**Kick-off memo: body-powered thumb prosthesis, right hand**

Prosthetists keep meeting people who have lost the end of a thumb but can still bend what remains. They want to hold a cup, a key or a tool again. We will make them a mechanical thumb moved by the stump alone, with no motor or battery. Each one is built to the wearer's measurements, 300 a year.

**Reference wearer**
- The other thumb measures 120 mm from its root at the wrist to its tip; match it within 10 mm.
- The stump is best held about 55 mm from that root. It is 23.5 mm across there when held firmly, and needs 25 by 27 mm just in front and behind. It can press with 60 N all day and 120 N briefly.
- The wrist is 170 mm round, about 63 by 41 mm.

**Targets**
- A 45° bend turns the fingertip at least 85° toward the palm. The stump must open the thumb as well as close it.
- The device follows the thumb across the palm, at least 25° each way.
- Pinch at the pad: 15 N in daily work, 30 N at full effort.
- One 100 N push on the pad, thumb straight, breaks nothing.
- Mass 75 g at most; no more than 26 mm wide ahead of the stump.
- Palm and fingers stay free, and the other hand alone puts it on and takes it off.
- It stands sweat and hand washing, and runs a year between services at up to two bends a second.
- Skin contact is assessed to ISO 10993-1.
- At fitting it adjusts at least 1.5 mm each way along the stump. A worn fingertip is changed with one hand tool.

We have a general orthopaedic workshop: machining, sewing, lamination, thermoforming, printing and small presses. Regular suppliers cover castings, mouldings, stampings, sheet metal, springs, heat treatment, grinding and coatings.

## Design

**What the stump has to pay for**

The stump is the only motor, so I start with its force. It is held roughly halfway to the fingertip, and the tip must turn about twice as far as the stump bends. Both cost leverage. I need to know how much before I choose a mechanism.

I put a main hinge, A, 21 mm ahead of the thumb's root, and a drive link 58.5 mm long from A to the tip hinge, C. The pad's working point is 25 mm beyond C. With the thumb straight the tip turns 2.07 times as fast as the link, so the pad moves 58 + 25 × 2.07 = 110 mm for each radian at A. The stump pushes 31.4 mm from A, so it gives 110 / 31.4 = 3.5 N for each newton of pinch. A 15 N pinch takes 1.65 N m at A and 52 N from the stump; 30 N takes 105 N. Before friction, both fit the 60 and 120 N that the wearer has, with little to spare. A faster curl would use up that margin.

**Curling the tip**

A cord round a pulley at C could curl the tip, but it only pulls. Opening would need a spring, and the stump would fight it in every pinch. A second rigid link, the follower, pushes and pulls.

If the two links ran side by side like a parallelogram, the tip would keep its attitude to the wrist and not curl. So I cross them. The follower starts at B, 9 mm from A on the nail side, and ends at D, 8 mm from C on the palm side. With a follower of 55.8 mm, 45° at A curls the tip 50° against the drive link, 95° in all. The follower's arm about C is 6.6 mm when straight and 7.8 mm when bent. Its worst pull is therefore 100 × 25 / 6.6 = 380 N.

The follower has to climb over whatever holds the stump, and its centre line rises 14 mm above the line between its eyes. At 100 N that bends it with 380 × 14 = 5.3 N m. On a bevelled section of 4.2 by 4 mm, about 10 mm³ in modulus, that is some 530 MPa. Annealed stainless would bend. I use 420 stainless, hardened to 48 HRC, for both links, the yoke that carries A and B, and the tip bracket that carries C and D.

Forked hinges would be stiffer than overhung ones, but with the thumb straight the follower passes under C within 2 mm of its axis in plan, just where the second fork arm would go. So the pins are overhung shoulder screws of 3.79 mm. At C the follower pulls 11.65 mm from the drive link's face: 380 × 11.65 = 4.4 N m, or about 850 MPa with the pad's own load added. The screws, at 44 HRC, yield at about 1,150 MPa. Each shoulder runs 1.4 mm into a ground bore in the piece it is screwed into; the bore takes the side load, and the fine thread behind it holds the shoulder down against the bending. The screws turn in pairs of flanged phosphor-bronze bushes packed with waterproof grease. Rolling bearings of this size would need seals against washing.

Both ends of travel are stopped at A. With the thumb straight, the link's heel lies on a tooth of the yoke and its back on an ear, about 11 mm apart. A 100 N push puts 11 N m there, about 1 kN on each face.

**Following the thumb across the palm**

A band round the palm would be the shortest anchor, but the palm must stay free, so I anchor to the wrist. A fixed frame there would drag on the stump whenever the thumb crosses the palm. A ball joint would follow, but it would also let the linkage roll. One swivel, square to the yoke's head, gives 30° each way between steel stops.

The swivel carries the worst tilt. The pad is 104 mm from its axis, so 100 N against the straight stop gives 10.4 N m. The yoke turns on a hardened journal of 8.96 mm, in two bronze bushes whose middles are 5.6 mm apart. That is 1.9 kN on each, or 80 MPa on average; at 15 N it is 12 MPa.

The journal is a sleeve pressed on a hollow post that leans back 42°. The post's foot grips the nylon anchor from below and the sleeve's foot from above, so tilt is carried by bearing, and the epoxy between them only fills gaps. The cap stands on the sleeve, which is long enough to leave the yoke 0.15 mm of end play, so tightening the cap cannot lock the swivel.

**Against the skin**

The anchor plate and the ring round the stump follow each wearer. Moulds make no sense for them at 300 a year in changing sizes, so they are laser-sintered in PA12, as are the fingertip's core and shell. The yoke, the links and the tip bracket are milled, because they change thickness or level along their length, which flat sheet cannot do.

The ring narrows from an oval of 25 by 27 mm at its rims to a round throat of 23.5 mm. Its wall there is 3.7 mm at the sides, 4.1 mm on the palm side and 5.6 mm under the follower. One screw holds it to the drive link through a slot that allows 2 mm each way.

Nylon creeps under a clamped screw. The ring's nut therefore has a steel boss that stands on the link, and the tip's nut has a spigot that stands on the bracket, so both screws clamp steel. The tip slides onto a tenon of the bracket and is held by one cross screw. Its silicone pad is moulded through ways in the core, so it does not depend on adhesion alone.

The anchor plate lies on 1.5 mm of closed-cell foam. A coated-fabric strap, 20 mm wide, is sewn to both of its wings and closes with hook and loop. The tapes, the cap, ring and tip screws and the ring's washer are bought. There are no cables or hoses.

**Building and servicing it**

The post goes into the anchor plate from below, and the sleeve is pressed on while the epoxy is wet. The strap is sewn on, then the pad covers the stitches. On the yoke, the follower's screw at B goes in first, while it can still be reached. The drive link comes next, already joined to the bracket, and its screw at A and the one at D go in from below. Tip and ring follow. The finished linkage drops onto the journal under its cap. The ring screw is locked only once the ring sits well on the wearer. Each year the bushes are greased again.

**Check against the memo**

- Reach: met, 120 mm from swivel axis to tip, with the middle of the ring 54 mm along.
- Fingertip turn: met, 95°; the stump also opens it.
- Across the palm: met, 30° each way.
- Pinch: not yet shown. With the ring set 2 mm back, the stump gives 110 / 29.4 = 3.7 N for each newton, so 56 N and 112 N of its 60 and 120 N. Hinge friction comes on top and has to be measured before release. Whether the strap holds the anchor still is to be tested with the longer plate and the loop described below. I estimate 14 to 16 MPa in the ring at 30 N, about what PA12 bears in fatigue, so 30 N is for occasional use.
- 100 N push: missed as worn, because of the strap; the linkage is to be tested. The yoke's neck carries 9.5 N m. It is solid, 10 mm wide, and bears about 375 MPa. A window there would save under 2 g, but it would leave 4.2 mm of width, about 9.7 mm³ and some 980 MPa, and the neck might yield at the window's corners. The yoke must pass this push before release. The preload at C's screw seat is overcome, so the stress in the screw's 2.5 mm neck must be worked out. How the stops and the pin at A share the push is unsure and needs a sum too. If the stump resists the push, the ring takes 350 N and probably a small permanent set: my estimate scales to about 50 MPa, roughly the strength of PA12, so its wall must be thickened. As worn, the hook and loop should let go long before 100 N. That would drop what the thumb holds, so the strap must turn back through a loop, which halves the pull on the tapes. Where the loop sits has to be worked out together with the longer anchor plate; the pinch the tapes then bear is to be tested.
- Mass: to be weighed. I first allowed 56 g; the pieces add up to about 66 g. Both are under 75 g, but the longer anchor plate with its strapping, the strap's loop and the ring's thicker wall must share the 9 g that are left.
- Width ahead of the stump: met, 23 mm, screw heads included.
- Palm free: met, the strap runs round the wrist and nothing crosses the palm or fingers. One-handed use: to be tested.
- Sweat and washing: to be tested. Hardened 420 resists sweat less well than softer stainless grades, so the wearer should dry the device after washing. That doesn't keep sweat off in use: if the steel pits in the test, it needs a coating or another grade.
- A year between services: to be tested.
- ISO 10993-1: to be tested.
- Fitting: met, 2 mm each way. Tip change: to be tested; one hexagon key turns its screw, but the nut and the tenon are light press fits that must be started by hand.

One need outside the targets is missed: the anchor must spare the skin. Even on a firm wrist it may rock by about 9° in a 15 N pinch and press on its edge. The skin there must be checked at the fitting. The plate must also reach farther up the forearm and be strapped there, so that its edge presses less; how far is to be worked out, within the mass still free.

Not yet in the model that follows: the longer anchor plate, the strap's loop and the ring's thicker wall, without which no wearer may have the thumb.

design.py (build123d, millimetres) builds the pieces and their assembly, and ends with product, the parts list, where each made piece names the folder of its shop programs. Its other words: bodies: what moves as one, the first standing still; joins: how the copies of a body hold; joints: a tree, each at 0 in the pose drawn; holds_by: the pair that keeps a setting, or hand, or load; stops: copies that meet at the end of a range; loops: pins that close a linkage; order: each copy with the way it comes from, and how far; show: about six seconds of the product at work; stands: false if it is held, hung or bolted down; mounted: what a wall, door or bench holds; in_place: wound, tied or threaded where it sits; yearly: how many are made in a year; spec: the ratings, loads, sizes and flows of such a product; drives: what moves each axis; tools: tool points with their payload; tolerances: datums, sizes and fits that matter, by piece. Part 1 of 2:

FILE: design.py
"""Body-powered prosthetic thumb for a right hand: a crossed four-bar on a swivelling wrist anchor.

In the linkage's pieces x runs toward the tip, y toward the nail and z along the hinge pins.
"""
from math import acos, atan, atan2, cos, degrees, hypot, radians, sin, tan

from build123d import *


# ---- Linkage: A and B on the yoke, C and D on the tip bracket
DRIVE_LENGTH, DRIVE_DROP = 58.5, 8  # A to C, and its angle below the ring seat
FOLLOWER_LENGTH = 55.8  # B to D
BASE_CRANK, BASE_CRANK_ANGLE = 9, 40  # A to B, so that the tip curls 50 degrees
TIP_CRANK, TIP_CRANK_ANGLE = 8, -64  # C to D; the follower keeps an arm of 6.6 about C with the thumb straight
STRAIGHT = 10  # ring seat against the yoke, thumb straight
FLEXION = 45  # full travel of A
SWIVEL = 30  # each way
RING_TRAVEL = 2  # each way
WORKING_PINCH, PROOF_PINCH, PAD_X = 15, 100, 25  # newtons on the pad, and how far from C
RING_LEVER = 3.5  # newtons on the ring for each newton of pinch, at most: with the thumb straight

# ---- Standard screws
M3, M3_PITCH, M3_CLEAR, M3_SINK, M3_SOCKET = 3, 0.5, 3.4, 6.72, 2  # ISO 261, ISO 273, ISO 10642
CAP_SCREW_L, RING_SCREW_L, TIP_SCREW_L = 5, 6, 8
RING_WASHER_D, RING_WASHER_BORE, RING_WASHER_T = 6, 3.1, 1  # captive on its screw; it bridges the link's slot
TORX_D, TORX_ROOT, TORX_FLUTE = 2.8, 2.05, 0.55  # ISO 10664 No. 10

# ---- Pivots
EYE_D, LUG_T = 5.6, 3.3
PIN_D, PIN_FIT, PILOT_DEPTH = 3.8, 0.01, 1.4  # the shoulder runs on into a ground bore in the eye, and is drawn onto its floor with 1.4 N m
THREAD_D, THREAD_PITCH, THREAD_L = 3, 0.35, 2.6  # ISO 261 M3 x 0.35, flush with the eye
RELIEF_D, RELIEF_W, RELIEF_R = 2.5, 0.9, 0.2
HEAD_D, HEAD_H, LONG_HEAD_H = 5.3, 1.6, 2.3
SOCKET_AF, SOCKET_DEPTH, SOCKET_DRILLED, DRILL_POINT = 2.5, 1.1, 1.2, 140  # ISO 2936 key of 2.5 mm
BUSH_D, BUSH_BORE, BUSH_PRESS = 4.5, 3.85, 0.025  # one from each side of a lug; their flanges take the thrust
BUSH_L, SHORT_BUSH_L, FLANGE_D, FLANGE_T = 3.2, 1.6, 5.3, 0.3
END_PLAY, FACE_BAND = 0.1, 0.02  # of each hinge, and plus or minus on each face that sets it
ACCESS_R = 2.9  # room for a screw head
LEAD_IN, LEAD_ANGLE = 0.3, 30  # of every bore, seat and shaft end; press fits take the flatter angle
BREAK = 0.2  # of the screws' heads
CORNER_R, SMALL_CORNER_R = 1.6, 1.05  # milled inside corners

# ---- Links; centre lines are x, y, radius and side profiles x, z, radius
LINK_W, LINK_ROUND, EYE_BLEND = 4.2, 0.4, 3
BEVEL, BEVEL_START, BEVEL_RUN = 1.3, 3.4, 5.5  # along the nail-side edge; it runs out toward each eye
DRIVE_TOP, DRIVE_UNDER, DRIVE_WAIST, DRIVE_BELLY = 8, 4, 6.3, -1.5
SEAT_X, SEAT_Y, SEAT_Z = 30.6, 4.9, 2.4  # middle of the ring seat
DRIVE_KNEE, DRIVE_ELBOW = (5.5, SEAT_Y, 6), (45, SEAT_Y, 8)
HEEL_REACH, HEEL_R, HEEL_ROOT_X, HEEL_ROOT_R = 8.3, 0.9, 1, 2  # behind A, under the yoke's neck: it ends the travel both ways
HEEL_FALL = [(-10.5, 5.6, 0), (-2.5, DRIVE_TOP, 4)]  # its upper side
DRIVE_UPPER = [*HEEL_FALL, (5, DRIVE_TOP, 20), (25, DRIVE_WAIST, 30), (41, DRIVE_WAIST, 20), (53, DRIVE_TOP, 15), (66, DRIVE_TOP, 0)]
DRIVE_LOWER = [(HEEL_FALL[0][0], DRIVE_UNDER, 0), (6.5, DRIVE_UNDER, 8), (26, DRIVE_BELLY, 12), (37, DRIVE_BELLY, 7), (45, 3.1, 9), (52.5, DRIVE_UNDER, 15), (66, DRIVE_UNDER, 0)]
POCKET_L, POCKET_W, POCKET_DEPTH = 13.4, 6.4, 2.2
SLOT_W = 3.3
FOLLOWER_TOP_B, FOLLOWER_TOP_D, FOLLOWER_T = -3.7, -6, 4
FOLLOWER_BENDS = [(7.8, 5.4, 14), (25, 10.3, 20), (38.5, 16.6, 13)]
JOGGLE_FROM, JOGGLE_TO, JOGGLE_UNDER_TO, JOGGLE_R = 34, 48, 44, 25

# ---- Yoke
SWIVEL_X, YOKE_MID = -21, 1.6
HEAD_R, HEAD_TOP, HEAD_UNDER = 8, 7.5, 3.5
NECK_W, NECK_BLEND, NECK_KNEE_X, NECK_KNEE_R = 10, 7, -12.5, 8
NOSE_X, NOSE_TOP, NOSE_UNDER, NOSE_R = -1.5, 5.1, 0.8, 2
BROW_X, BROW_R = 5.4, 1  # the nose leans out from the barrel to the head of screw B
EAR_FROM, EAR_TO, EAR_TOP, EAR_BLEND = -7.5, -3, 7.9, 5
EAR_ROOM = 3.7  # round the drive link's eye and heel
YOKE_ROUND = 1
LUG_A_R, LUG_BLEND_R, LUG_RUN = 3.5, 2.05, 4.7  # barrel of hinge A, its blends, and how far they run along the neck
LUG_TAIL, LUG_TAIL_R = (-1, 3.6), 1.3  # where the B lug runs out in the neck
SPUR_REACH, SPUR_R, SPUR_W = 6.6, 1.6, 2  # behind the barrel; the heel lies on its tooth when the thumb is straight
TOOTH_L, TOOTH_TOP = 2, 6

# ---- Swivel: the sleeve is pressed onto the post, and their two feet grip the anchor's solid boss from above and below
POST_D, POST_PRESS, POST_SHORT = 7.4, 0.02, 0.2  # it ends short of the cap, so the screw clamps the sleeve
POST_HOLLOW_D, POST_TAPPED = 6.2, 3.6
STEP_HOLLOW_D, STEP_HOLLOW_END = 7, -1.2  # wider inside the step
SPACER_D = 8.4  # the post's step is its pilot in the nylon, and the sleeve stands on it, steel on steel
FOOT_HEEL = (-6, 10, 1.3)  # of the post's foot, whose sole lies flush in the anchor's underside: reach, width, corner radius; it keys the post
FOOT_TOE = (5.2, SPACER_D, 3.3)
FOOT_LEDGE, FOOT_TOE_LEDGE = 2.1, 8.5  # the tops of heel and toe are level, this far under the sleeve
JOURNAL_D, JOURNAL_PLAY, SWIVEL_END_PLAY = 9, 0.04, 0.15  # the journal takes the tilt of a pinch before the cap is touched
COLLAR_R, COLLAR_T, TOE_L, TOE_W, TOE_R = 5.9, 1.3, 9.5, 7.5, 1.5  # the sleeve's foot; its toe stands on the anchor ahead of the post
HORN_R, HORN_TO = 7.7, 230  # and its horn behind the post
BED = 0.1  # round steel that is bonded into nylon
SWIVEL_BUSH_D, SWIVEL_BUSH_L, SWIVEL_FLANGE_D = 10, 2.6, 11.2  # sized with a ball once they are in; the room between the two holds their grease
HUB_R, HUB_H, RECESS_D, RECESS_DEPTH = 5.9, 4.6, 11.6, 0.4  # under and in the yoke's head
SKIRT_T, SKIRT_LAP, SKIRT_GAP = 0.9, 0.15, 19  # round the hub; it hangs over the thrust face and keeps grit out
STOP_ANGLE, STOP_HALF, STOP_FROM, STOP_H = 66, 11, 6.9, 5.9  # a tooth on the hub, on the follower's side; it runs between toe and horn, outside their round roots
STOP_RUN_OUT = 10  # degrees beside the tooth where the head's edge stays square, out of the ball mill's reach
KEY_W, KEY_PLAY, KEY_D, KEY_H = 4.6, 0.1, 7.1, 0.9  # the cap's key lies in a slot across the post, inside the journal
CAP_D, CAP_RIM, CAP_ROUND, CAP_CROWN, CAP_LIFT = 14.4, 0.9, 0.6, 1.9, 0.2
CAP_SEAT, CAP_SEAT_D = 1, 6  # under the screw's head

# ---- Anchor and strap, about the wrist's axis; outlines are x, degrees round the wrist, radius
WRIST_R, WRIST_SKEW, WRIST_TILT = 22.5, 7, 42  # the thumb stands off from the wrist, so the swivel leans back
WRIST_TURN = 10  # of the wrist's axis from the way the swivel leans, seen square to the plate
PLATE_X, PLATE_Y = 2.8, -7.6  # where the swivel's axis meets the plate: along the wrist, and in the yoke
PLATE_T, PLATE_ROUND, PAD_T = 2.5, 0.8, 1.5
ANCHOR_OUTLINE = [(14.3, -6, 5), (11.5, 12, 5), (5.3, 18.5, 1.5), (7, 50, 4), (0, 58, 10), (-14, 56, 3), (-14, -14, 4),
                  (-19, -24, 2.5), (-7.5, -66, 8), (7.5, -56, 3), (10, -30, 20)]
BOSS_R, BOSS_TOE_X, BOSS_TOE_R = 7.5, 6.2, 5.2
BOSS_DEPTH, BOSS_ROOT_R, BOSS_ROOT_TOE_X, BOSS_ROOT_TOE_R = 14, 5.7, 2, 4.4  # it narrows toward the plate, and stands within the tongue
RIB_H, RIB_ROUND = 1.8, 0.6
UPPER_RIB = [(-2.2, 12, 0.8), (0.3, 12, 0.8), (3.3, 31, 0.9), (1, 31, 0.9)]
LOWER_RIB = [(-1, -12, 0.8), (1.5, -12, 0.8), (7.4, -45, 0.8), (5.4, -45, 0.8)]
SLOT_ROOM, TUNNEL_H = 0.4, 3  # beside the strap, and under the guide bar, which passes the strap's end with its tape
STITCH_ROWS = [(48, -11.3, 5), (40, -11.3, 4), (-31, -9.5, 2), (-40, -7, 3)]  # degrees, first x, holes: the strap is sewn to both wings
STITCH_D, STITCH_PITCH = 1.3, 3
GUIDE, GUIDE_T = [(7.5, -41, 1), (7, -51, 1), (-7, -61, 8), (-14.5, -30, 1), (-17.2, -28, 1), (-17.2, -19, 1), (-14, -21, 2), (-6.5, -49, 8)], 1.3  # bar over the strap on the lower wing
STRAP_X, STRAP_W, STRAP_T, STRAP_LIFT = -5, 20, 1, 0.05
WAIST_X, WAIST_W, WAIST_ANGLES, WAIST_RUNS, WAIST_R = -11, 6, (20, 31), (55, 42), 6
STRAP_FLAT = 1  # where the strap leaves the lower wing
BACK_ANGLE, HEEL_FROM, PALM_ANGLE, PALM_R, WRIST_DEPTH, OVERLAP = 85, -62, -115, 11, 22, 80  # its way round the wrist, and degrees of the far bend that it laps
FLAP_FRONT, FLAP_REAR = (42, 7), (40, 2)  # corners of the flap's end: degrees, radius
TAPE_W, TAPE_T, TAPE_FROM = 20, 1, 60  # low-profile hook and loop: 1.5 each when open, 2 together when closed

# ---- Ring, from its own centre
RING_BORE, RING_BORE_ACROSS, RING_WALL, RING_W, RING_ROUND = 25, 27, 1.9, 9.4, 0.7  # at the rims: oval, like the stump
THROAT_D, THROAT_Y, THROAT_SHARES = 23.5, -0.75, [0, 0.9, 1, 0.9, 0]  # comfort fit: the bore narrows from each rim to a round throat
PALM_SWELL = [0, 1.7, 2.2, 2, 0.8]
RING_X, RING_Y, RING_Z = 31.4, -14.1, -2.6  # in the drive link
LUG_UP, LUG_DOWN, LUG_BLEND, LUG_ROUND = 5, 5.4, 2.5, 0.9  # sides of the lug, from the screw
CHEEK_H, CHEEK_PLAY = 1.3, 0.1  # the lug stands astride the link, so that the ring cannot twist
HAUNCH_H, HAUNCH_BLEND = 16.6, 0.8  # behind the follower the wall swells toward the lug, and is blended into its cheek
TAIL_L, TAIL_T, TAIL_R, TAIL_UP = 2.5, 4.1, 2.5, 4.5  # of the lug, under the rear of the seat
RING_NUT_L, RING_NUT_W, RING_NUT_H, RING_NUT_R = 4.6, 5.8, 3.8, 2  # a T-nut; its boss passes the nylon and bears on the link, steel on steel
RING_POCKET_ROUND = 0.4  # where the nut's pocket meets the skin
RING_NUT_UP, RING_NUT_DOWN, RING_NUT_T = 3.7, 8, 1.4  # its flange, from the screw; bedded in epoxy under the ring's crown, it spans the line of the stump's pull

# ---- Tip bracket and tip, from C
TIP_MID, TIP_SCREW_X = -1, 10.2
ARM_TOP, ARM_R = -4, 4.3
ARM_BOSS_H, ARM_BOSS_R = 1.3, 3.9  # takes the countersink
GUSSET_R, GUSSET_ANGLE, NOTCH_X = 5, 30, 2.3
LOBE_T, LOBE_ROOT, LOBE_ROOT_R = 4, (3.4, -1.5), 1.3
TENON_W, TENON_END, TENON_R = 5, 20, 1.5
PRINT_FIT, PRINT_ROOM, MOUTH = 0.2, 0.3, 0.4  # a side, at an end, and lead-in
TIP_PRESS = 0.04  # of tenon and spigot in the core, whose socket is broached and whose hole is reamed
TONGUE_R, TONGUE_TOP, CORE_REAR = 5, 2.8, 14.7
NUT_R, NUT_H, NUT_CHAMFER, NUT_SINK = 3.3, 3.7, 0.4, 4.8
SPIGOT_D, SPIGOT_L = 5, TONGUE_TOP - ARM_TOP  # the nut's spigot stands on the arm, so the screw clamps only steel
WING_R, WING_W, WING_FROM, WING_TO = 3.7, 2.2, 110, 180
TIP_REAR, TIP_END = 9.3, 41
TIP_NOSE = [(24, 11.4), (31, 10.7), (36, 8.4)]  # x, half width
SHELL_OUTLINE, PAD_OUTLINE = [(TIP_REAR, 8.3), (16, 10.4), *TIP_NOSE], [(TIP_REAR, 10.3), (16, 11.1), *TIP_NOSE]
NAIL_FULL = 0.85  # height of the shell's dome over its half width
PAD_FULL = 0.6  # and of the pad's
SHELL_T, BOND_LINE = 1.3, 0.2
SHELL_LIP = 0.5  # its rear edge is rounded
SHELL_NOTCH, PAD_NOTCH = (17, 5.6), (CORE_REAR, 9)  # where the rim ends, and how high the notch is at the rear
BLOCK_W, BLOCK_T, BLOCK_END = 12.6, 4, 34  # the core's seat for the pad
LOOP_XS, LOOP_D, LOOP_STEM_D, LOOP_Y = (17, 22.5, 26.5, 30.5), 2.2, 1.9, -2  # the pad is moulded through these ways in the block
HOLLOW_FROM, HOLLOW_TO, HOLLOW_W, HOLLOW_FLOOR = 21.5, 36.5, 15.5, 1.2  # in the core, under the shell
REAR_HOLLOW_FROM, REAR_HOLLOW_W, REAR_HOLLOW_FLOOR = 17, 11, 4  # it runs on above the tenon's socket
PEG_XS, PEG_D = (24.5, 32.5), 2.4  # they locate the shell and set its bond line
GRIP_FROM, GRIP_PITCH, GRIP_COUNT, GRIP_W, GRIP_DEPTH, GRIP_MARGIN = 22, 3, 5, 0.8, 0.3, 1  # grooves across the pad

WORN_FLEXION, WORN_HEIGHT, WORN_HEADING, WORN_ROLL = 25, 31.6, -116, 25


def polar(r, angle, centre=(0, 0)):
    return centre[0] + r * cos(radians(angle)), centre[1] + r * sin(radians(angle))


def heading(a, b):
    return degrees(atan2(b[1] - a[1], b[0] - a[0]))


def apart(a, b):
    return hypot(b[0] - a[0], b[1] - a[1])


def walk(start, steps):
    """Places (y, z, degrees of the normal) along a strip round the wrist: steps are (radius, degrees) bends and (0, length) flats."""
    places = [start]
    for r, amount in steps:
        y, z, normal = places[-1]
        places.append((*polar(r, normal - amount, polar(-r, normal, (y, z))), normal - amount) if r else (*polar(amount, normal - 90, (y, z)), normal))
    return places


# ---- Sizes that follow
PIVOT_A, PIVOT_B = (0, 0), polar(BASE_CRANK, BASE_CRANK_ANGLE)
DRIVE_EYE, FOLLOWER_EYE, BRACKET_EYE = polar(DRIVE_LENGTH, -DRIVE_DROP), (FOLLOWER_LENGTH, 0), polar(TIP_CRANK, TIP_CRANK_ANGLE)
GAP = FLANGE_T + END_PLAY / 2  # from a lug to its link, or to the screw head
LUG_A_TOP, LUG_B_UNDER, ARM_UNDER = DRIVE_UNDER - GAP, FOLLOWER_TOP_B + GAP, FOLLOWER_TOP_D + GAP
POST_TOP, POST_UNDER = LUG_A_TOP, LUG_A_TOP - 2 * LUG_T  # of the bracket's post, and of the yoke's barrel
LUG_B_TOP, LEAD_FLARE = LUG_B_UNDER + LUG_T, LEAD_IN * tan(radians(LEAD_ANGLE))
SHOULDER_L, LONG_SHOULDER_L = LUG_T + 2 * GAP + PILOT_DEPTH, 2 * LUG_T + 2 * GAP + PILOT_DEPTH
TIP_SCREW = (TIP_SCREW_X, 0)
SEAT_FACE, SEAT_UNDER = SEAT_Y + LINK_W / 2, SEAT_Y - LINK_W / 2
DRIVE_LINE = [(*PIVOT_A, 0), DRIVE_KNEE, DRIVE_ELBOW, (*DRIVE_EYE, 0)]
FOLLOWER_LINE = [(0, 0, 0), *FOLLOWER_BENDS, (*FOLLOWER_EYE, 0)]
FOLLOWER_UPPER = [(-6, FOLLOWER_TOP_B, 0), (JOGGLE_FROM, FOLLOWER_TOP_B, JOGGLE_R), (JOGGLE_TO, FOLLOWER_TOP_D, JOGGLE_R), (64, FOLLOWER_TOP_D, 0)]
FOLLOWER_UNDER_B, FOLLOWER_UNDER_D = FOLLOWER_TOP_B - FOLLOWER_T, FOLLOWER_TOP_D - LUG_T
FOLLOWER_LOWER = [(-6, FOLLOWER_UNDER_B, 0), (JOGGLE_FROM, FOLLOWER_UNDER_B, JOGGLE_R), (JOGGLE_UNDER_TO, FOLLOWER_UNDER_D, JOGGLE_R), (64, FOLLOWER_UNDER_D, 0)]
YOKE_REAR, YOKE_FRONT = SWIVEL_X - HEAD_R - 1, PIVOT_B[0] + EYE_D
YOKE_UPPER = [(YOKE_REAR, HEAD_TOP, 0), (NECK_KNEE_X, HEAD_TOP, NECK_KNEE_R), (NOSE_X, NOSE_TOP, NECK_KNEE_R), (YOKE_FRONT, NOSE_TOP, 0)]
YOKE_LOWER = [(YOKE_REAR, HEAD_UNDER, 0), (NECK_KNEE_X, HEAD_UNDER, NECK_KNEE_R), (NOSE_X, NOSE_UNDER, NOSE_R), (YOKE_FRONT, NOSE_UNDER, 0)]
RECESS_FLOOR = HEAD_TOP - RECESS_DEPTH
HUB_END = HEAD_UNDER - HUB_H
COLLAR_TOP, SLEEVE_END = HUB_END - FLANGE_T - SWIVEL_END_PLAY / 2, RECESS_FLOOR + FLANGE_T + SWIVEL_END_PLAY / 2
COLLAR_SEAT, KEY_SLOT = COLLAR_TOP - COLLAR_T, KEY_H + END_PLAY - POST_SHORT
SLEEVE_L = SLEEVE_END - COLLAR_SEAT
POST_L, POST_SOLE = SLEEVE_L - POST_SHORT, PLATE_Y - PLATE_T / cos(radians(WRIST_TILT)) - COLLAR_SEAT  # from the post's step
POST_HOLLOW_END = POST_L - KEY_SLOT - POST_TAPPED
SOCKET_W, SOCKET_H = TENON_W - TIP_PRESS, ARM_TOP - ARM_UNDER
NOTCH_FROM, NOTCH_TO = STOP_ANGLE - STOP_HALF - SWIVEL, STOP_ANGLE + STOP_HALF + SWIVEL
# At full flexion the heel's upper flank lies flat on the sloping underside of the yoke's neck. With the thumb straight its lower flank
# lies on the spur's tooth and the link's back on the ear: the two hold the link as a couple, and spare the pin.
NECK_SLOPE = heading(YOKE_LOWER[1], YOKE_LOWER[2])
NECK_CLEAR = NOSE_UNDER * cos(radians(NECK_SLOPE)) - NOSE_X * sin(radians(NECK_SLOPE))
HEEL_ANGLE, HEEL_OFFSET = 180 + NECK_SLOPE + FLEXION - STRAIGHT, HEEL_R - NECK_CLEAR
HEEL_TAPER = 2 * degrees(atan((HEEL_ROOT_R - HEEL_R) / (HEEL_REACH - HEEL_ROOT_X)))
SPUR_ANGLE = HEEL_ANGLE + STRAIGHT - HEEL_TAPER
SPUR_FACE = HEEL_REACH * sin(radians(HEEL_TAPER)) + HEEL_OFFSET * cos(radians(HEEL_TAPER)) + HEEL_R  # from A
SPUR_TIP = polar(SPUR_FACE + SPUR_W - SPUR_R, SPUR_ANGLE + 90, polar(SPUR_REACH, SPUR_ANGLE))
STRAP_R, STRAP_LAP = WRIST_R + STRAP_LIFT, STRAP_T + 2 * TAPE_T
WAIST_CUT_R, FLAP_CUT_R = WRIST_R - PLATE_T, STRAP_R + STRAP_LAP - TAPE_T / 2
# The ring seat in the drive link, the swivel in the yoke, the wrist in the yoke, the swivel in the wrist, the post on the swivel, and the sole of its foot.
SEAT_IN_LINK = Plane((SEAT_X, SEAT_FACE, SEAT_Z), (1, 0, 0), (0, 1, 0))
SWIVEL_IN_YOKE = Plane((SWIVEL_X, 0, YOKE_MID), (1, 0, 0), (0, 1, 0))
WRIST_IN_YOKE = Pos(SWIVEL_X, PLATE_Y, YOKE_MID) * Rot(0, -WRIST_SKEW, 0) * Rot(0, 0, -WRIST_TILT) * Rot(0, -WRIST_TURN, 0) * Pos(-PLATE_X, -WRIST_R, 0)
SWIVEL_IN_WRIST = Plane(WRIST_IN_YOKE.inverse() * SWIVEL_IN_YOKE.location)
POST_IN_SWIVEL = Pos(0, 0, COLLAR_SEAT) * Rot(0, 0, -WRIST_SKEW)
SOLE_IN_POST = Plane(Pos(0, 0, POST_SOLE) * Rot(0, WRIST_TILT, 0))
PEG_PLACES = [Plane((x, BOND_LINE, TIP_MID), (1, 0, 0), (0, 1, 0)) for x in PEG_XS]
OVER = Rot(180, 0, 0)
BASE, HUNG = (Align.CENTER, Align.CENTER, Align.MIN), (Align.CENTER, Align.CENTER, Align.MAX)
THROUGH, NEAR = 40, 1e-4  # longer than any piece is thick; for picking edges


def linkage(flexion):
    """Angles of drive link, follower and tip against the yoke, and the places of C and D."""
    drive = STRAIGHT - flexion
    c = polar(DRIVE_LENGTH, drive - DRIVE_DROP)
    span = apart(PIVOT_B, c)
    crank = heading(PIVOT_B, c) - 180 + degrees(acos((span**2 + TIP_CRANK**2 - FOLLOWER_LENGTH**2) / (2 * span * TIP_CRANK)))
    d = polar(TIP_CRANK, crank, c)
    return drive, heading(PIVOT_B, d), crank - TIP_CRANK_ANGLE, c, d


# ---- Sketches and bodies that several pieces use

def path(corners, close=False):
    """Straight lines through corners (x, y, radius), each rounded."""
    with BuildLine() as line:
        FilletPolyline([c[:2] for c in corners], radius=[c[2] for c in (corners if close else corners[1:-1])], close=close)
    return line.wire()


def filled(wire):
    face = Face(wire)
    return face if face.normal_at().Z > 0 else -face


def outline(corners):
    return filled(path(corners, close=True))


def half_section(points):
    """Of a round piece, from (radius, z) points."""
    with BuildSketch(Plane.XZ) as section:
        Polygon(*points, align=None)
    return section.sketch


def teardrop(a, ra, b, rb):
    """Two circles and their outer tangents."""
    way, spread = heading(a, b), degrees(acos((ra - rb) / apart(a, b)))
    with BuildSketch() as drop:
        with BuildLine():
            sides = [Line(polar(ra, way + s, a), polar(rb, way + s, b)) for s in (spread, -spread)]
            ThreePointArc(sides[0] @ 0, polar(-ra, way, a), sides[1] @ 0)
            ThreePointArc(sides[0] @ 1, polar(rb, way, b), sides[1] @ 1)
        make_face()
    return drop.sketch


def sector(inner, outer, start, end):
    with BuildSketch() as part_ring:
        with BuildLine():
            arcs = [CenterArc((0, 0), r, start, end - start) for r in (inner, outer)]
            for t in (0, 1):
                Line(arcs[0] @ t, arcs[1] @ t)
        make_face()
    return part_ring.sketch


def on_circle(vertices, centre, r):
    return [v for v in vertices if abs(apart(centre, tuple(v)) - r) < NEAR]


def rim_edges(body):
    """Where the faces of two crossed extrusions meet: all edges but the seams along y and z."""
    return [e for e in body.edges() if not (e.geom_type == GeomType.LINE and max(abs((e % 0).Y), abs((e % 0).Z)) > 1 - NEAR)]


def bore(d, length):
    """A hole from z = 0 up, with a lead-in at each mouth."""
    r = d / 2
    with BuildPart() as hole:
        revolve(half_section([(0, -LEAD_IN), (r + 2 * LEAD_FLARE, -LEAD_IN), (r, LEAD_IN), (r, length - LEAD_IN), (r + 2 * LEAD_FLARE, length + LEAD_IN), (0, length + LEAD_IN)]), Axis.Z)
    return hole.part


def pivot_seat(length):
    """The bore for a pivot screw's shoulder from z = 0 up, and the tapped hole behind it."""
    r, thread = PIN_D / 2, THREAD_D / 2
    with BuildPart() as seat:
        revolve(half_section([(0, -LEAD_IN), (r + 2 * LEAD_FLARE, -LEAD_IN), (r, LEAD_IN), (r, PILOT_DEPTH), (thread, PILOT_DEPTH), (thread, length), (0, length)]), Axis.Z)
    return seat.part


def flanged_bush(outside, inside, length, flange):
    """The flange bears on the lug at z = 0, and the sleeve points down."""
    r, hole = (outside + BUSH_PRESS) / 2, inside / 2
    with BuildPart() as bush:
        revolve(half_section([(hole, -length), (r - LEAD_FLARE / 2, -length), (r, LEAD_IN - length), (r, 0), (flange / 2, 0), (flange / 2, FLANGE_T),
                              (hole + LEAD_IN, FLANGE_T), (hole, FLANGE_T - LEAD_IN)]), Axis.Z)
    return bush.part


def hex_key(across_flats, top):
    with BuildSketch(Plane.XY.offset(top)) as key:
        RegularPolygon(across_flats / 2, 6, major_radius=False)
    return key.sketch


# ---- Links

def link_plan(line, heel=None):
    """A link seen along its pins: a bar on the centre line, blended into an eye at each end."""
    eyes, centre = [line[0][:2], line[-1][:2]], path(line)
    with BuildSketch() as plan:
        add(filled(centre.offset_2d(LINK_W / 2)))
        with Locations(eyes):
            Circle(EYE_D / 2)
        for eye in eyes:
            fillet([v for v in on_circle(plan.vertices(), eye, EYE_D / 2) if centre.distance_to(v) < LINK_W / 2 + NEAR], EYE_BLEND)
        if heel is not None:
            shape = Rot(0, 0, heel) * teardrop((HEEL_ROOT_X, HEEL_ROOT_R - NECK_CLEAR), HEEL_ROOT_R, (HEEL_REACH, HEEL_OFFSET), HEEL_R)
            add(shape)
            fillet([v for v in on_circle(plan.vertices(), eyes[0], EYE_D / 2) if shape.wire().distance_to(v) < NEAR], SMALL_CORNER_R)
    return plan.sketch


def link_blank(line, upper, lower, heel=None):
    """The plan cut to the side profile, with rounded edges."""
    with BuildPart() as blank:
        extrude(link_plan(line, heel), amount=THROUGH, both=True)
        with BuildSketch(Plane.XZ):
            add(outline([*upper, *lower[::-1]]))
        extrude(amount=THROUGH, both=True, mode=Mode.INTERSECT)
        fillet(rim_edges(blank.part), LINK_ROUND)
    return blank.part


def bevel_sections(line, profile, side, count=33):
    """Wedges across a link's nail-side edge, on its upper (1) or lower (-1) profile."""
    centre, height, up, spare = path(line), path(profile), Vector(0, 0, side), 2 * LINK_ROUND
    run, sections = centre.length - 2 * BEVEL_START, []
    for s in [run * k / (count - 1) for k in range(count)]:
        t = (BEVEL_START + s) / centre.length
        out = (centre % t).rotate(Axis.Z, 90)
        edge = centre @ t + out * (LINK_W / 2)
        edge += Vector(0, 0, height.closest_points(Edge.make_line((edge.X, -THROUGH), (edge.X, THROUGH)))[0].Y)
        leg = (BEVEL + LINK_ROUND) * sin(radians(90 * min(s / BEVEL_RUN, (run - s) / BEVEL_RUN, 1))) + LINK_ROUND
        sections.append(Face(Wire.make_polygon([edge - out * leg + up * spare, edge + out * spare - up * leg, edge + (out + up) * 1.5 * spare])))
    return sections


def ring_slot():
    """For the ring's screw, from the middle of the seat."""
    with BuildSketch() as slot:
        SlotOverall(M3 + 2 * RING_TRAVEL, SLOT_W)
    return slot.sketch


def make_drive_link():
    with BuildPart() as link:
        add(link_blank(DRIVE_LINE, DRIVE_UPPER, DRIVE_LOWER, HEEL_ANGLE))
        loft(bevel_sections(DRIVE_LINE, DRIVE_UPPER, 1), mode=Mode.SUBTRACT)
        with BuildSketch(SEAT_IN_LINK):
            SlotOverall(POCKET_L, POCKET_W)
        extrude(amount=-POCKET_DEPTH, mode=Mode.SUBTRACT)
        extrude(SEAT_IN_LINK * ring_slot(), amount=-LINK_W, mode=Mode.SUBTRACT)
        with Locations([(*eye, DRIVE_UNDER) for eye in (PIVOT_A, DRIVE_EYE)]):
            add(pivot_seat(DRIVE_TOP - DRIVE_UNDER), mode=Mode.SUBTRACT)
    return link.part


def make_follower():
    with BuildPart() as link:
        add(link_blank(FOLLOWER_LINE, FOLLOWER_UPPER, FOLLOWER_LOWER))
        loft(bevel_sections(FOLLOWER_LINE, FOLLOWER_LOWER, -1), mode=Mode.SUBTRACT)
        with Locations(Pos(0, 0, FOLLOWER_TOP_B) * OVER):
            add(pivot_seat(FOLLOWER_T), mode=Mode.SUBTRACT)
        with Locations((*FOLLOWER_EYE, FOLLOWER_UNDER_D)):
            add(bore(BUSH_D, LUG_T), mode=Mode.SUBTRACT)
    return link.part


# ---- Yoke

def yoke_plan():
    """Head, neck and ear, seen along the swivel; y of the sketch is z of the yoke."""
    low, high = YOKE_MID - NECK_W / 2, YOKE_MID + NECK_W / 2
    with BuildSketch() as plan:
        add(outline([(SWIVEL_X, low, 0), (YOKE_FRONT - 1, low, 0), (YOKE_FRONT - 1, EAR_TOP, 0), (EAR_TO, EAR_TOP, EAR_BLEND), (EAR_FROM, high, EAR_BLEND), (SWIVEL_X, high, 0)]))
        with Locations((SWIVEL_X, YOKE_MID)):
            Circle(HEAD_R)
        fillet([v for v in plan.vertices() if SWIVEL_X < v.X < SWIVEL_X + HEAD_R - 1], NECK_BLEND)
    return plan.sketch


def yoke_lug(barrel):
    """A shape round pin A, joined to the neck and blended into its underside."""
    neck, top = polar(-LUG_RUN, NECK_SLOPE, YOKE_LOWER[2]), LUG_TAIL[1]
    with BuildSketch() as lug:
        Polygon(neck, YOKE_LOWER[2][:2], PIVOT_A, (LUG_A_R, 0), (LUG_A_R + (BROW_X - LUG_A_R) * top / NOSE_TOP, top), (neck[0], top), align=None)
        add(barrel)
        fillet(lug.vertices().sort_by_distance(polar(-LUG_A_R, NECK_SLOPE, (0, NECK_CLEAR)))[0], LUG_BLEND_R)
    return lug.sketch


def yoke_spur():
    return teardrop(PIVOT_A, LUG_A_R, SPUR_TIP, SPUR_R)


def yoke_lug_b():
    """The lower half of the barrel, with lug B."""
    with BuildSketch() as lug:
        add(yoke_lug(Face(Wire.make_circle(LUG_A_R))))
        add(teardrop(PIVOT_B, EYE_D / 2, LUG_TAIL, LUG_TAIL_R))
        fillet(lug.vertices().sort_by_distance((BROW_X, PIVOT_B[1] - EYE_D / 2))[0], LUG_BLEND_R)
    return lug.sketch


def yoke_hub():
    """Under the head, with the root of the stop tooth; from the swivel's axis."""
    with BuildSketch() as hub:
        Circle(HUB_R)
        add(sector(SWIVEL_BUSH_D / 2, HEAD_R, STOP_ANGLE - STOP_HALF, STOP_ANGLE + STOP_HALF))
        fillet([v for v in on_circle(hub.vertices(), (0, 0), HUB_R) if abs(v.Y) > NEAR], SMALL_CORNER_R)
    return hub.sketch


def make_yoke():
    with BuildPart() as yoke:
        # head and neck
        extrude(Plane.XZ * yoke_plan(), amount=THROUGH, both=True)
        extrude(outline([*YOKE_UPPER, *YOKE_LOWER[::-1]]), amount=THROUGH, both=True, mode=Mode.INTERSECT)
        fillet(rim_edges(yoke.part), YOKE_ROUND)
        extrude(outline([(LUG_A_R, 0, 0), (BROW_X, NOSE_TOP, BROW_R), (0, HEAD_TOP, 0), (YOKE_FRONT, HEAD_TOP, 0), (YOKE_FRONT, 0, 0)]), amount=THROUGH, both=True, mode=Mode.SUBTRACT)
        # barrel of hinge A with its spur, and lug B with the scallop for its screw's head
        extrude(Plane.XY.offset(LUG_B_TOP) * yoke_lug(yoke_spur()), amount=LUG_A_TOP - LUG_B_TOP, dir=(0, 0, 1))
        extrude(Plane.XY.offset(LUG_B_UNDER) * yoke_lug_b(), amount=LUG_T, dir=(0, 0, 1))
        with Locations((*PIVOT_B, LUG_B_TOP)):
            Cylinder(ACCESS_R, THROUGH, align=BASE, mode=Mode.SUBTRACT)
        with Locations((*PIVOT_A, POST_UNDER)):
            Cylinder(ACCESS_R, THROUGH, align=HUNG, mode=Mode.SUBTRACT)
            add(bore(BUSH_D, 2 * LUG_T), mode=Mode.SUBTRACT)
        with Locations((*PIVOT_B, LUG_B_UNDER)):
            add(bore(BUSH_D, LUG_T), mode=Mode.SUBTRACT)
        # room for the drive link, whose back lies against the ear when the thumb is straight
        with BuildSketch(Plane.XY.offset(LUG_A_TOP)):
            Circle(EAR_ROOM)
            with Locations(Rot(0, 0, heading(PIVOT_A, DRIVE_KNEE) + STRAIGHT) * Pos(0, LINK_W / 2)):
                Rectangle(THROUGH, THROUGH, align=(Align.MIN, Align.MAX))
        extrude(amount=THROUGH, mode=Mode.SUBTRACT)
        # tooth on the spur
        with BuildSketch(Plane.XY.offset(LUG_A_TOP)):
            add(yoke_spur())
            with Locations(Rot(0, 0, SPUR_ANGLE) * Pos(SPUR_REACH - TOOTH_L, SPUR_FACE)):
                Rectangle(THROUGH, THROUGH, align=Align.MIN, mode=Mode.INTERSECT)
        extrude(amount=TOOTH_TOP - LUG_A_TOP)
        # hub, stop tooth, swivel bore and the recess for the upper bush's flange
        extrude(SWIVEL_IN_YOKE.offset(HEAD_UNDER) * sector(HUB_R, HEAD_R, STOP_ANGLE - STOP_HALF - STOP_RUN_OUT, STOP_ANGLE + STOP_HALF + STOP_RUN_OUT), amount=YOKE_ROUND, dir=(0, 1, 0))
        extrude(SWIVEL_IN_YOKE.offset(HUB_END) * yoke_hub(), amount=HUB_H, dir=(0, 1, 0))
        extrude(SWIVEL_IN_YOKE.offset(HUB_END) * sector(STOP_FROM, HEAD_R, STOP_ANGLE - STOP_HALF, STOP_ANGLE + STOP_HALF), amount=STOP_H - HUB_H, dir=(0, -1, 0))
        with Locations(SWIVEL_IN_YOKE.offset(HUB_END)):
            add(bore(SWIVEL_BUSH_D, RECESS_FLOOR - HUB_END), mode=Mode.SUBTRACT)
        with Locations(SWIVEL_IN_YOKE.offset(RECESS_FLOOR)):
            Cylinder(RECESS_D / 2, RECESS_DEPTH, align=BASE, mode=Mode.SUBTRACT)
    return yoke.part


# ---- Tip bracket, pivot screws and bushes

def bracket_arm():
    """The flat arm from the post's foot round the cross screw, and the tenon that the tip core slides onto."""
    with BuildSketch() as arm:
        add(teardrop(TIP_SCREW, ARM_R, BRACKET_EYE, EYE_D / 2))
        add(teardrop(TIP_SCREW, ARM_R, (NOTCH_X, 0), EYE_D / 2))
        split(bisect_by=Plane.YZ.offset(NOTCH_X), keep=Keep.TOP)
        add(outline([(TIP_SCREW_X, TENON_W / 2, 0), (TIP_SCREW_X, -TENON_W / 2, 0), (TENON_END, -TENON_W / 2, TENON_R), (TENON_END, TENON_W / 2, TENON_R)]))
        fillet([v for v in on_circle(arm.vertices(), TIP_SCREW, ARM_R) if abs(abs(v.Y) - TENON_W / 2) < NEAR], CORNER_R)
    return arm.sketch


def make_tip_bracket():
    cone = (GUSSET_R - EYE_D / 2) / tan(radians(GUSSET_ANGLE))
    with BuildPart() as bracket:
        # post and gusset
        with BuildSketch(Plane.XY.offset(ARM_UNDER)):
            Circle(EYE_D / 2)
            Rectangle(2 * GUSSET_R, EYE_D, align=(Align.MIN, Align.CENTER))
        extrude(amount=POST_TOP - ARM_UNDER)
        revolve(half_section([(0, ARM_UNDER), (GUSSET_R, ARM_UNDER), (GUSSET_R, POST_TOP - cone), (EYE_D / 2, POST_TOP), (0, POST_TOP)]), Axis.Z, mode=Mode.INTERSECT)
        with Locations((NOTCH_X, 0, POST_UNDER)):
            Box(THROUGH, THROUGH, THROUGH, align=(Align.MAX, Align.CENTER, Align.MAX), mode=Mode.SUBTRACT)
        # crank to D, arm, and the boss of the cross screw
        extrude(Plane.XY.offset(ARM_UNDER) * teardrop(BRACKET_EYE, EYE_D / 2, LOBE_ROOT, LOBE_ROOT_R), amount=LOBE_T, dir=(0, 0, 1))
        extrude(Plane.XY.offset(ARM_UNDER) * bracket_arm(), amount=ARM_TOP - ARM_UNDER, dir=(0, 0, 1))
        with Locations((*TIP_SCREW, ARM_UNDER)):
            Cylinder(ARM_BOSS_R, ARM_BOSS_H, align=HUNG)
        # holes
        with Locations((0, 0, POST_UNDER)):
            Cylinder(ACCESS_R, THROUGH, align=HUNG, mode=Mode.SUBTRACT)
            add(bore(BUSH_D, 2 * LUG_T), mode=Mode.SUBTRACT)
        with Locations((*BRACKET_EYE, ARM_UNDER)):
            add(pivot_seat(LOBE_T), mode=Mode.SUBTRACT)
        with Locations(Pos(*TIP_SCREW, ARM_UNDER - ARM_BOSS_H) * OVER):
            CounterSinkHole(M3_CLEAR / 2, M3_SINK / 2, counter_sink_angle=90)
    return bracket.part

def make_pivot_screw(shoulder=SHOULDER_L, head=HEAD_H):
    """Shoulder screw; the head bears at z = 0 and the thread points down."""
    pin, neck, thread, drill, floor = (PIN_D - PIN_FIT) / 2, RELIEF_D / 2, THREAD_D / 2, SOCKET_AF / 2, head - SOCKET_DRILLED
    with BuildPart() as screw:
        revolve(half_section([(0, head), (HEAD_D / 2, head), (HEAD_D / 2, 0), (pin, 0), (pin, -shoulder), (neck, -shoulder), (neck, thread - neck - shoulder - RELIEF_W),
                              (thread, -shoulder - RELIEF_W), (thread, -shoulder - THREAD_L), (0, -shoulder - THREAD_L)]), Axis.Z)
        fillet([e for e in screw.edges().filter_by(GeomType.CIRCLE) if abs(e.radius - neck) < NEAR], RELIEF_R)
        chamfer(screw.faces().sort_by(Axis.Z)[-1].edges(), BREAK)
        chamfer(screw.faces().sort_by(Axis.Z)[0].edges(), LEAD_IN)
        revolve(half_section([(0, head), (drill, head), (drill, floor), (0, floor - drill / tan(radians(DRILL_POINT / 2)))]), Axis.Z, mode=Mode.SUBTRACT)
        extrude(hex_key(SOCKET_AF, head), amount=-SOCKET_DEPTH, mode=Mode.SUBTRACT)
    return screw.part


def make_long_pivot_screw():
    return make_pivot_screw(LONG_SHOULDER_L, LONG_HEAD_H)


def make_pivot_bush():
    return flanged_bush(BUSH_D, BUSH_BORE, BUSH_L, FLANGE_D)


def make_short_pivot_bush():
    return flanged_bush(BUSH_D, BUSH_BORE, SHORT_BUSH_L, FLANGE_D)


# ---- Swivel

def foot_plan(reach, width, corner, fit=0):
    """The heel or the toe, from the middle of the step."""
    root, half, end = (SPACER_D + fit) / 2, (width + fit) / 2, reach + (fit if reach > 0 else -fit)
    return outline([(0, root, 0), (0, -root, 0), (end, -half, corner), (end, half, corner)])


def post_foot(fit=0):
    """Foot and step from the sleeve's seat at z = 0 down, before the sole is cut; with a fit, their pocket."""
    with BuildPart() as foot:
        Cylinder((SPACER_D + fit) / 2, THROUGH / 2, align=HUNG)
        for sizes, ledge in ((FOOT_HEEL, FOOT_LEDGE), (FOOT_TOE, FOOT_TOE_LEDGE)):
            extrude(Pos(0, 0, -ledge) * foot_plan(*sizes, fit), amount=THROUGH / 2 - ledge, dir=(0, 0, -1))
    return foot.part


def make_swivel_post():
    """The sleeve stands on its step at z = 0; x runs toward its toe."""
    with BuildPart() as post:
        Cylinder((POST_D + POST_PRESS) / 2, POST_L, align=BASE)
        chamfer(post.edges().sort_by(Axis.Z)[-1], LEAD_IN)
        add(post_foot())
        split(bisect_by=SOLE_IN_POST, keep=Keep.TOP)
        with Locations((0, 0, POST_L)):
            Box(KEY_W, THROUGH, KEY_SLOT, align=HUNG, mode=Mode.SUBTRACT)
        for r, end in ((STEP_HOLLOW_D / 2, STEP_HOLLOW_END), (POST_HOLLOW_D / 2, POST_HOLLOW_END)):
            revolve(half_section([(0, -THROUGH), (r, -THROUGH), (r, end), (0, end + r / tan(radians(DRILL_POINT / 2)))]), Axis.Z, mode=Mode.SUBTRACT)
        Hole(M3 / 2)
    return post.part


def sleeve_foot():
    """Collar, toe and horn, with the notch for the yoke's stop tooth."""
    toe_edge = TOE_L * tan(radians(NOTCH_FROM))
    with BuildSketch() as foot:
        Circle(COLLAR_R)
        add(sector(POST_D / 2, HORN_R, NOTCH_TO, HORN_TO))
        add(outline([(0, 0, 0), (0, toe_edge - TOE_W, 0), (TOE_L, toe_edge - TOE_W, TOE_R), (TOE_L, toe_edge, TOE_R)]))
        fillet([v for v in on_circle(foot.vertices(), (0, 0), COLLAR_R) if abs(v.Y) > NEAR], SMALL_CORNER_R)
    return foot.sketch


def make_swivel_sleeve():
    """The foot stands on the post's step at z = 0."""
    with BuildPart() as sleeve:
        Cylinder((JOURNAL_D - JOURNAL_PLAY) / 2, SLEEVE_L, align=BASE)
        chamfer(sleeve.edges().sort_by(Axis.Z)[-1], LEAD_IN)
        extrude(sleeve_foot(), amount=COLLAR_T, dir=(0, 0, 1))
        add(bore(POST_D, THROUGH), mode=Mode.SUBTRACT)
    return sleeve.part


def make_swivel_skirt():
    """Lies against the underside of the yoke's head at z = 0; the stop tooth keys it."""
    with BuildPart() as skirt:
        extrude(sector(HUB_R + BED, HUB_R + BED + SKIRT_T, STOP_ANGLE + SKIRT_GAP, 360 + STOP_ANGLE - SKIRT_GAP), amount=HUB_H + SKIRT_LAP, dir=(0, 0, -1))
        chamfer(skirt.faces().sort_by(Axis.Z)[-1].edges().filter_by(GeomType.CIRCLE).sort_by(SortBy.RADIUS)[0], LEAD_IN)
    return skirt.part


def make_swivel_bush():
    return flanged_bush(SWIVEL_BUSH_D, JOURNAL_D, SWIVEL_BUSH_L, SWIVEL_FLANGE_D)


def cap_section():
    with BuildSketch(Plane.XZ) as section:
        with BuildLine():
            Polyline((CAP_SEAT_D / 2, CAP_CROWN), (CAP_SEAT_D / 2, CAP_SEAT), (M3_CLEAR / 2, CAP_SEAT), (M3_CLEAR / 2, -KEY_H), (KEY_D / 2, -KEY_H), (KEY_D / 2, 0),
                     (SWIVEL_FLANGE_D / 2, 0), (SWIVEL_FLANGE_D / 2, CAP_LIFT), (CAP_D / 2, CAP_LIFT), (CAP_D / 2, CAP_LIFT + CAP_RIM))
            TangentArc((CAP_SEAT_D / 2, CAP_CROWN), (CAP_D / 2, CAP_LIFT + CAP_RIM), tangent=(1, 0))
        make_face()
        fillet(section.vertices().group_by(Axis.X)[-1].sort_by(Axis.Y)[-1], CAP_ROUND)
    return section.sketch


def make_swivel_cap():
    """The hub bears on the sleeve at z = 0, and the key points down."""
    with BuildPart() as cap:
        revolve(cap_section(), Axis.Z)
        with GridLocations(KEY_W - KEY_PLAY + KEY_D, 0, 2, 1):
            Box(KEY_D, KEY_D, KEY_H, align=HUNG, mode=Mode.SUBTRACT)
        chamfer(cap.faces().sort_by(Axis.Z)[0].outer_wire().edges(), LEAD_IN)
    return cap.part


# ---- Anchor and strap

def on_wrist(corners, r):
    """An outline on the wrist, seen from outside the anchor: x and the height at radius r."""
    return outline([(x, r * sin(radians(angle)), radius) for x, angle, radius in corners])


def wrapped(corners, r, thickness):
    """That outline as a curved plate from radius r outward, its edges square to the skin."""
    skin = Face.extrude(Edge.make_three_point_arc((-THROUGH, 0, -r), (-THROUGH, r, 0), (-THROUGH, 0, r)), (2 * THROUGH, 0, 0))
    patch = skin.intersect(Solid.extrude(Plane.XZ * on_wrist(corners, r), (0, THROUGH, 0))).faces()[0]
    with BuildPart() as plate:
        thicken(patch, amount=thickness if patch.normal_at().Y > 0 else -thickness)
    return plate.part


def edges_at(body, r):
    return [e for e in body.edges() if all(abs(hypot((e @ t).Y, (e @ t).Z) - r) < 0.01 for t in (0, 0.5, 1))]


def rib(corners, height):
    """With rounded edges, rooted in the middle of the anchor plate."""
    with BuildPart() as raised:
        add(wrapped(corners, WRIST_R - PLATE_T / 2, height + PLATE_T / 2))
        fillet(edges_at(raised.part, WRIST_R + height), RIB_ROUND)
    return raised.part


def make_anchor_plate():
    with BuildPart() as plate:
        add(wrapped(ANCHOR_OUTLINE, WRIST_R - PLATE_T, PLATE_T))
        fillet(edges_at(plate.part, WRIST_R), PLATE_ROUND)
        for corners in (UPPER_RIB, LOWER_RIB):
            add(rib(corners, RIB_H))
        # guide bar over the strap, and the holes for the stitches
        with BuildPart():
            add(rib(GUIDE, TUNNEL_H + GUIDE_T))
            with Locations(Plane.YZ.offset(STRAP_X)):
                Cylinder(WRIST_R + TUNNEL_H, STRAP_W + 2 * SLOT_ROOM, mode=Mode.SUBTRACT)
        with Locations([Rot(angle - 90, 0, 0) * Pos(x + k * STITCH_PITCH, 0, WRIST_R) for angle, x, count in STITCH_ROWS for k in range(count)]):
            Cylinder(STITCH_D / 2, 2 * TUNNEL_H, mode=Mode.SUBTRACT)
        # wedge-shaped boss between the two steel feet; the strap's waist passes behind it
        seat, post = SWIVEL_IN_WRIST.offset(COLLAR_SEAT), Plane(SWIVEL_IN_WRIST.location * POST_IN_SWIVEL)
        with BuildPart() as boss:
            loft([post * teardrop((0, 0), BOSS_R, (BOSS_TOE_X, 0), BOSS_TOE_R), post.offset(-BOSS_DEPTH) * teardrop((0, 0), BOSS_ROOT_R, (BOSS_ROOT_TOE_X, 0), BOSS_ROOT_TOE_R)], ruled=True)
            fillet(boss.faces().sort_by(Axis(post.origin, post.z_dir))[-1].edges(), RIB_ROUND)
            with Locations(Plane.YZ):
                Cylinder(WRIST_R - PLATE_T * 3 / 4, THROUGH, mode=Mode.SUBTRACT)
        # recess for the sleeve's foot, the way of the yoke's stop tooth, and the pocket for the post's foot
        extrude(seat * filled(sleeve_foot().wire().offset_2d(PRINT_FIT)), amount=SLEEVE_L, dir=seat.z_dir, mode=Mode.SUBTRACT)
        extrude(seat * sector(POST_D / 2, HEAD_R + SLOT_ROOM, NOTCH_FROM, NOTCH_TO + STOP_HALF), amount=SLEEVE_L, dir=seat.z_dir, mode=Mode.SUBTRACT)
        add(post * post_foot(BED), mode=Mode.SUBTRACT)
    return plate.part


def make_anchor_pad():
    """Cut from sheet to the plate's outline; it also covers the post's foot and the stitches."""
    return wrapped(ANCHOR_OUTLINE, WRIST_R - PLATE_T, -PAD_T)


def strap_course():
    """From the strap's inner end, over the back of the wrist, over the anchor, round the wrist and back to the end of the flap."""
    def across(point, angle):
        return point[0] * cos(radians(angle)) + point[1] * sin(radians(angle))

    back = (*polar(STRAP_R, BACK_ANGLE), BACK_ANGLE)
    near = [(STRAP_R, BACK_ANGLE - HEEL_FROM), (0, STRAP_FLAT), (PALM_R, HEEL_FROM - PALM_ANGLE)]
    # the far bend joins the flat under the wrist to the flap, one lap above the inner end
    palm, shift, flap_r = walk(back, near)[-1], polar(WRIST_DEPTH, BACK_ANGLE + 90), STRAP_R + STRAP_LAP
    far_r = (across(palm, PALM_ANGLE) - across(polar(flap_r, BACK_ANGLE, shift), PALM_ANGLE)) / (1 - cos(radians(BACK_ANGLE - PALM_ANGLE)))
    far_centre, end_r = polar(flap_r - far_r, BACK_ANGLE, shift), far_r - STRAP_LAP
    under = across(far_centre, PALM_ANGLE - 90) - across(palm, PALM_ANGLE - 90)
    start = (*polar(end_r, BACK_ANGLE + OVERLAP, far_centre), BACK_ANGLE + OVERLAP)
    return start, [(end_r, OVERLAP), (0, WRIST_DEPTH), *near, (0, under), (far_r, 360 + PALM_ANGLE - BACK_ANGLE), (0, WRIST_DEPTH), (flap_r, BACK_ANGLE - FLAP_REAR[0])]


def band(start, steps, thickness):
    """The section of a strip that lies outside its course."""
    places = walk(start, steps)
    with BuildSketch(Plane.YZ.offset(STRAP_X)) as section:
        with BuildLine():
            for y, z, normal in (places[0], places[-1]):
                Line((y, z), polar(thickness, normal, (y, z)))
            for (r, amount), a, b in zip(steps, places, places[1:]):
                for side in (0, thickness):
                    if r:
                        CenterArc(polar(-r, a[2], a), r + side, a[2], -amount)
                    else:
                        Line(polar(side, a[2], a), polar(side, b[2], b))
        make_face()
    return section.sketch


def waist_cuts():
    """What is cut from each edge of the strap where it passes the anchor."""
    cuts = []
    for side, angle, run in zip((1, -1), WAIST_ANGLES, WAIST_RUNS):
        edge, waist = STRAP_X + side * (STRAP_W + 1) / 2, WAIST_X + side * WAIST_W / 2
        cuts.append([(edge, run, 0), (waist, angle, WAIST_R), (waist, -angle, WAIST_R), (edge, -run, 0)])
    return cuts


def flap_cut():
    """What is cut from the flap's end."""
    front, rear = STRAP_X + STRAP_W / 2 + 0.1, STRAP_X - STRAP_W / 2 - 0.1
    above, below = 2 * FLAP_REAR[0] + 6, FLAP_REAR[0] - 8
    return [(front, above, 0), (front, *FLAP_FRONT), (rear, *FLAP_REAR), (rear, above, 0), (rear - 2, above, 0), (rear - 2, below, 0), (front + 2, below, 0), (front + 2, above, 0)]


def make_wrist_strap():
    with BuildPart() as strap:
        extrude(band(*strap_course(), STRAP_T), amount=STRAP_W / 2, both=True)
        for corners in waist_cuts():
            add(wrapped(corners, WAIST_CUT_R, PLATE_T + STRAP_T + TAPE_T), mode=Mode.SUBTRACT)
        add(wrapped(flap_cut(), FLAP_CUT_R, STRAP_T + TAPE_T), mode=Mode.SUBTRACT)
    return strap.part


def make_tape(layer=0):
    """Loop tape on the strap's inner end (0), hook tape under the flap (1)."""
    start, [(end_r, _), flat, *_] = strap_course()
    lift = STRAP_T + layer * TAPE_T
    course = [(end_r + lift, OVERLAP), flat, (STRAP_R + lift, BACK_ANGLE - TAPE_FROM)]
    with BuildPart() as tape:
        extrude(band((*polar(lift, start[2], start), start[2]), course, TAPE_T), amount=TAPE_W / 2, both=True)
    return tape.part


# ---- Ring

def ring_nut_boss(fit=0):
    with BuildSketch() as boss:
        RectangleRounded(RING_NUT_L + 2 * fit, RING_NUT_W + 2 * fit, RING_NUT_R + fit)
    return boss.sketch


def ring_nut_flange(fit=0):
    with BuildSketch() as flange:
        with Locations((0, (RING_NUT_DOWN - RING_NUT_UP) / 2)):
            RectangleRounded(RING_NUT_L + 2 * fit, RING_NUT_DOWN + RING_NUT_UP + 2 * fit, RING_NUT_R + fit)
    return flange.sketch


def make_ring():
    screw_x, face, screw_z = SEAT_X - RING_X, SEAT_UNDER - RING_Y, SEAT_Z - RING_Z
    seat, tail_end = Plane((screw_x, face, screw_z), (1, 0, 0), (0, 1, 0)), -RING_W / 2 - TAIL_L - screw_x
    high, wide, low, up = RING_BORE / 2 + RING_WALL, RING_BORE_ACROSS / 2 + RING_WALL, screw_z - LUG_DOWN, screw_z + LUG_UP
    with BuildPart() as ring:
        # nail side: band, haunch and lug
        with BuildSketch(Plane.YZ) as section:
            with BuildLine():
                EllipticalCenterArc((0, 0), high, wide, start_angle=0, arc_size=90)
                EllipticalCenterArc((0, 0), HAUNCH_H, wide, start_angle=270, arc_size=90)
                Line((high, 0), (HAUNCH_H, 0))
                Line((0, wide), (0, -wide))
            make_face()
            add(outline([(high / 2, low, 0), (face + CHEEK_H, low, HAUNCH_BLEND), (face + CHEEK_H, up, LUG_ROUND), (high / 2, up, 0)]))
            for side, blend in ((up, LUG_BLEND), (low, HAUNCH_BLEND)):
                fillet(section.vertices().filter_by_position(Axis.Y, side - NEAR, side + NEAR).filter_by_position(Axis.X, 0, face).sort_by(Axis.X)[0], blend)
        extrude(amount=RING_W / 2, both=True)
        # palm side
        for k, swell in enumerate(PALM_SWELL):
            with BuildSketch(Plane.YZ.offset(RING_W / 2 - k * RING_W / (len(PALM_SWELL) - 1))):
                with BuildLine():
                    EllipticalCenterArc((0, 0), high + swell, wide, start_angle=90, arc_size=180)
                    Line((0, wide), (0, -wide))
                make_face()
        loft()
        # bore, narrowing from each rim to the throat
        for k, share in enumerate(THROAT_SHARES):
            with BuildSketch(Plane.YZ.offset(RING_W / 2 - k * RING_W / (len(THROAT_SHARES) - 1))):
                with Locations((share * THROAT_Y, 0)):
                    Ellipse(*[(rim + share * (THROAT_D - rim)) / 2 for rim in (RING_BORE, RING_BORE_ACROSS)])
        loft(mode=Mode.SUBTRACT)
        fillet(ring.faces().sort_by(Axis.X)[0].edges() + ring.faces().sort_by(Axis.X)[-1].edges(), RING_ROUND)
        # the lug's tail under the rear of the seat
        with BuildPart() as tail:
            with BuildSketch(seat):
                add(outline([(0, -TAIL_UP, 0), (0, LUG_DOWN - LUG_ROUND / 2, 0), (tail_end, LUG_DOWN - LUG_ROUND / 2, TAIL_R), (tail_end, -TAIL_UP, TAIL_R)]))
            extrude(amount=-TAIL_T)
            fillet([e for e in tail.edges() if (e @ 0.5).X < screw_x - NEAR and abs((e % 0.5).Y) < NEAR], LUG_ROUND)
            with BuildSketch(Plane.YZ):
                Ellipse(RING_BORE / 2 + RING_ROUND / 2, RING_BORE_ACROSS / 2 + RING_ROUND / 2)
            extrude(amount=THROUGH, both=True, mode=Mode.SUBTRACT)
        # channel for the link, between the cheeks
        half = (DRIVE_WAIST - DRIVE_BELLY) / 2 + CHEEK_PLAY
        with BuildSketch(Plane.YZ):
            with Locations((face, screw_z)):
                Polygon((0, -half), (CHEEK_H - LEAD_IN, -half), (CHEEK_H + LEAD_IN, -half - 2 * LEAD_FLARE), (CHEEK_H + LEAD_IN, half + 2 * LEAD_FLARE), (CHEEK_H - LEAD_IN, half), (0, half), align=None)
        extrude(amount=THROUGH, both=True, mode=Mode.SUBTRACT)
        # pocket for the nut, which goes in from the bore
        extrude(seat * ring_nut_boss(BED), amount=-RING_NUT_H, mode=Mode.SUBTRACT)
        extrude(seat.offset(-RING_NUT_H) * ring_nut_flange(BED), amount=RING_BORE / 2, dir=-seat.z_dir, mode=Mode.SUBTRACT)
        fillet([e for e in ring.edges(Select.LAST) if e.geom_type == GeomType.BSPLINE], RING_POCKET_ROUND)
    return ring.part


def make_ring_nut():
    """The boss bears on the link at z = 0."""
    with BuildPart() as nut:
        extrude(ring_nut_boss(), amount=-RING_NUT_H)
        chamfer(nut.faces().sort_by(Axis.Z)[-1].edges(), BREAK)
        extrude(Pos(0, 0, -RING_NUT_H) * ring_nut_flange(), amount=RING_NUT_T, dir=(0, 0, -1))
        Hole(M3 / 2)
    return nut.part


# ---- Tip

def tip_line(points, inset):
    """One side of the tip's outline, moved inward."""
    ways = [heading(a, b) for a, b in zip([points[0], *points], [*points[1:], (TIP_END, 0)])]
    moved = [polar(inset, way - 90, p) for p, way in zip(points, ways)]
    moved[0] = (TIP_REAR, moved[0][1])
    with BuildLine(Plane.XZ) as side:
        Spline(*moved, (TIP_END - inset, 0), tangents=[polar(1, ways[0]), (0, -1)])
    return side.edge()


def dome(points, full, inset=0, wall=None):
    """Half of the tip's body, toward +y if full is positive; with a wall, a shell."""
    outer = tip_line(points, inset)
    inner = tip_line(points, inset + wall) if wall else Edge.make_line((TIP_REAR, 0, 0), outer @ 1)
    ends = [Edge.make_line(outer @ t, inner @ t) for t in ((0, 1) if wall else (0,))]
    with BuildPart() as half:
        revolve(Face(Wire([outer, inner, *ends])), Axis((0, 0, 0), (-full, 0, 0)), 180)
    return half.part.transform_geometry(Matrix([[1, 0, 0, 0], [0, abs(full), 0, 0], [0, 0, 1, TIP_MID], [0, 0, 0, 1]]))


def notch(rim_end, height):
    """At the tip's rear; it leaves the cross screw and its nut free."""
    slope = height / (rim_end - TIP_REAR)
    return outline([(rim_end + 1, -slope, 0), (TIP_REAR - 1, height + slope, 0), (TIP_REAR - 1, -slope, 0)])
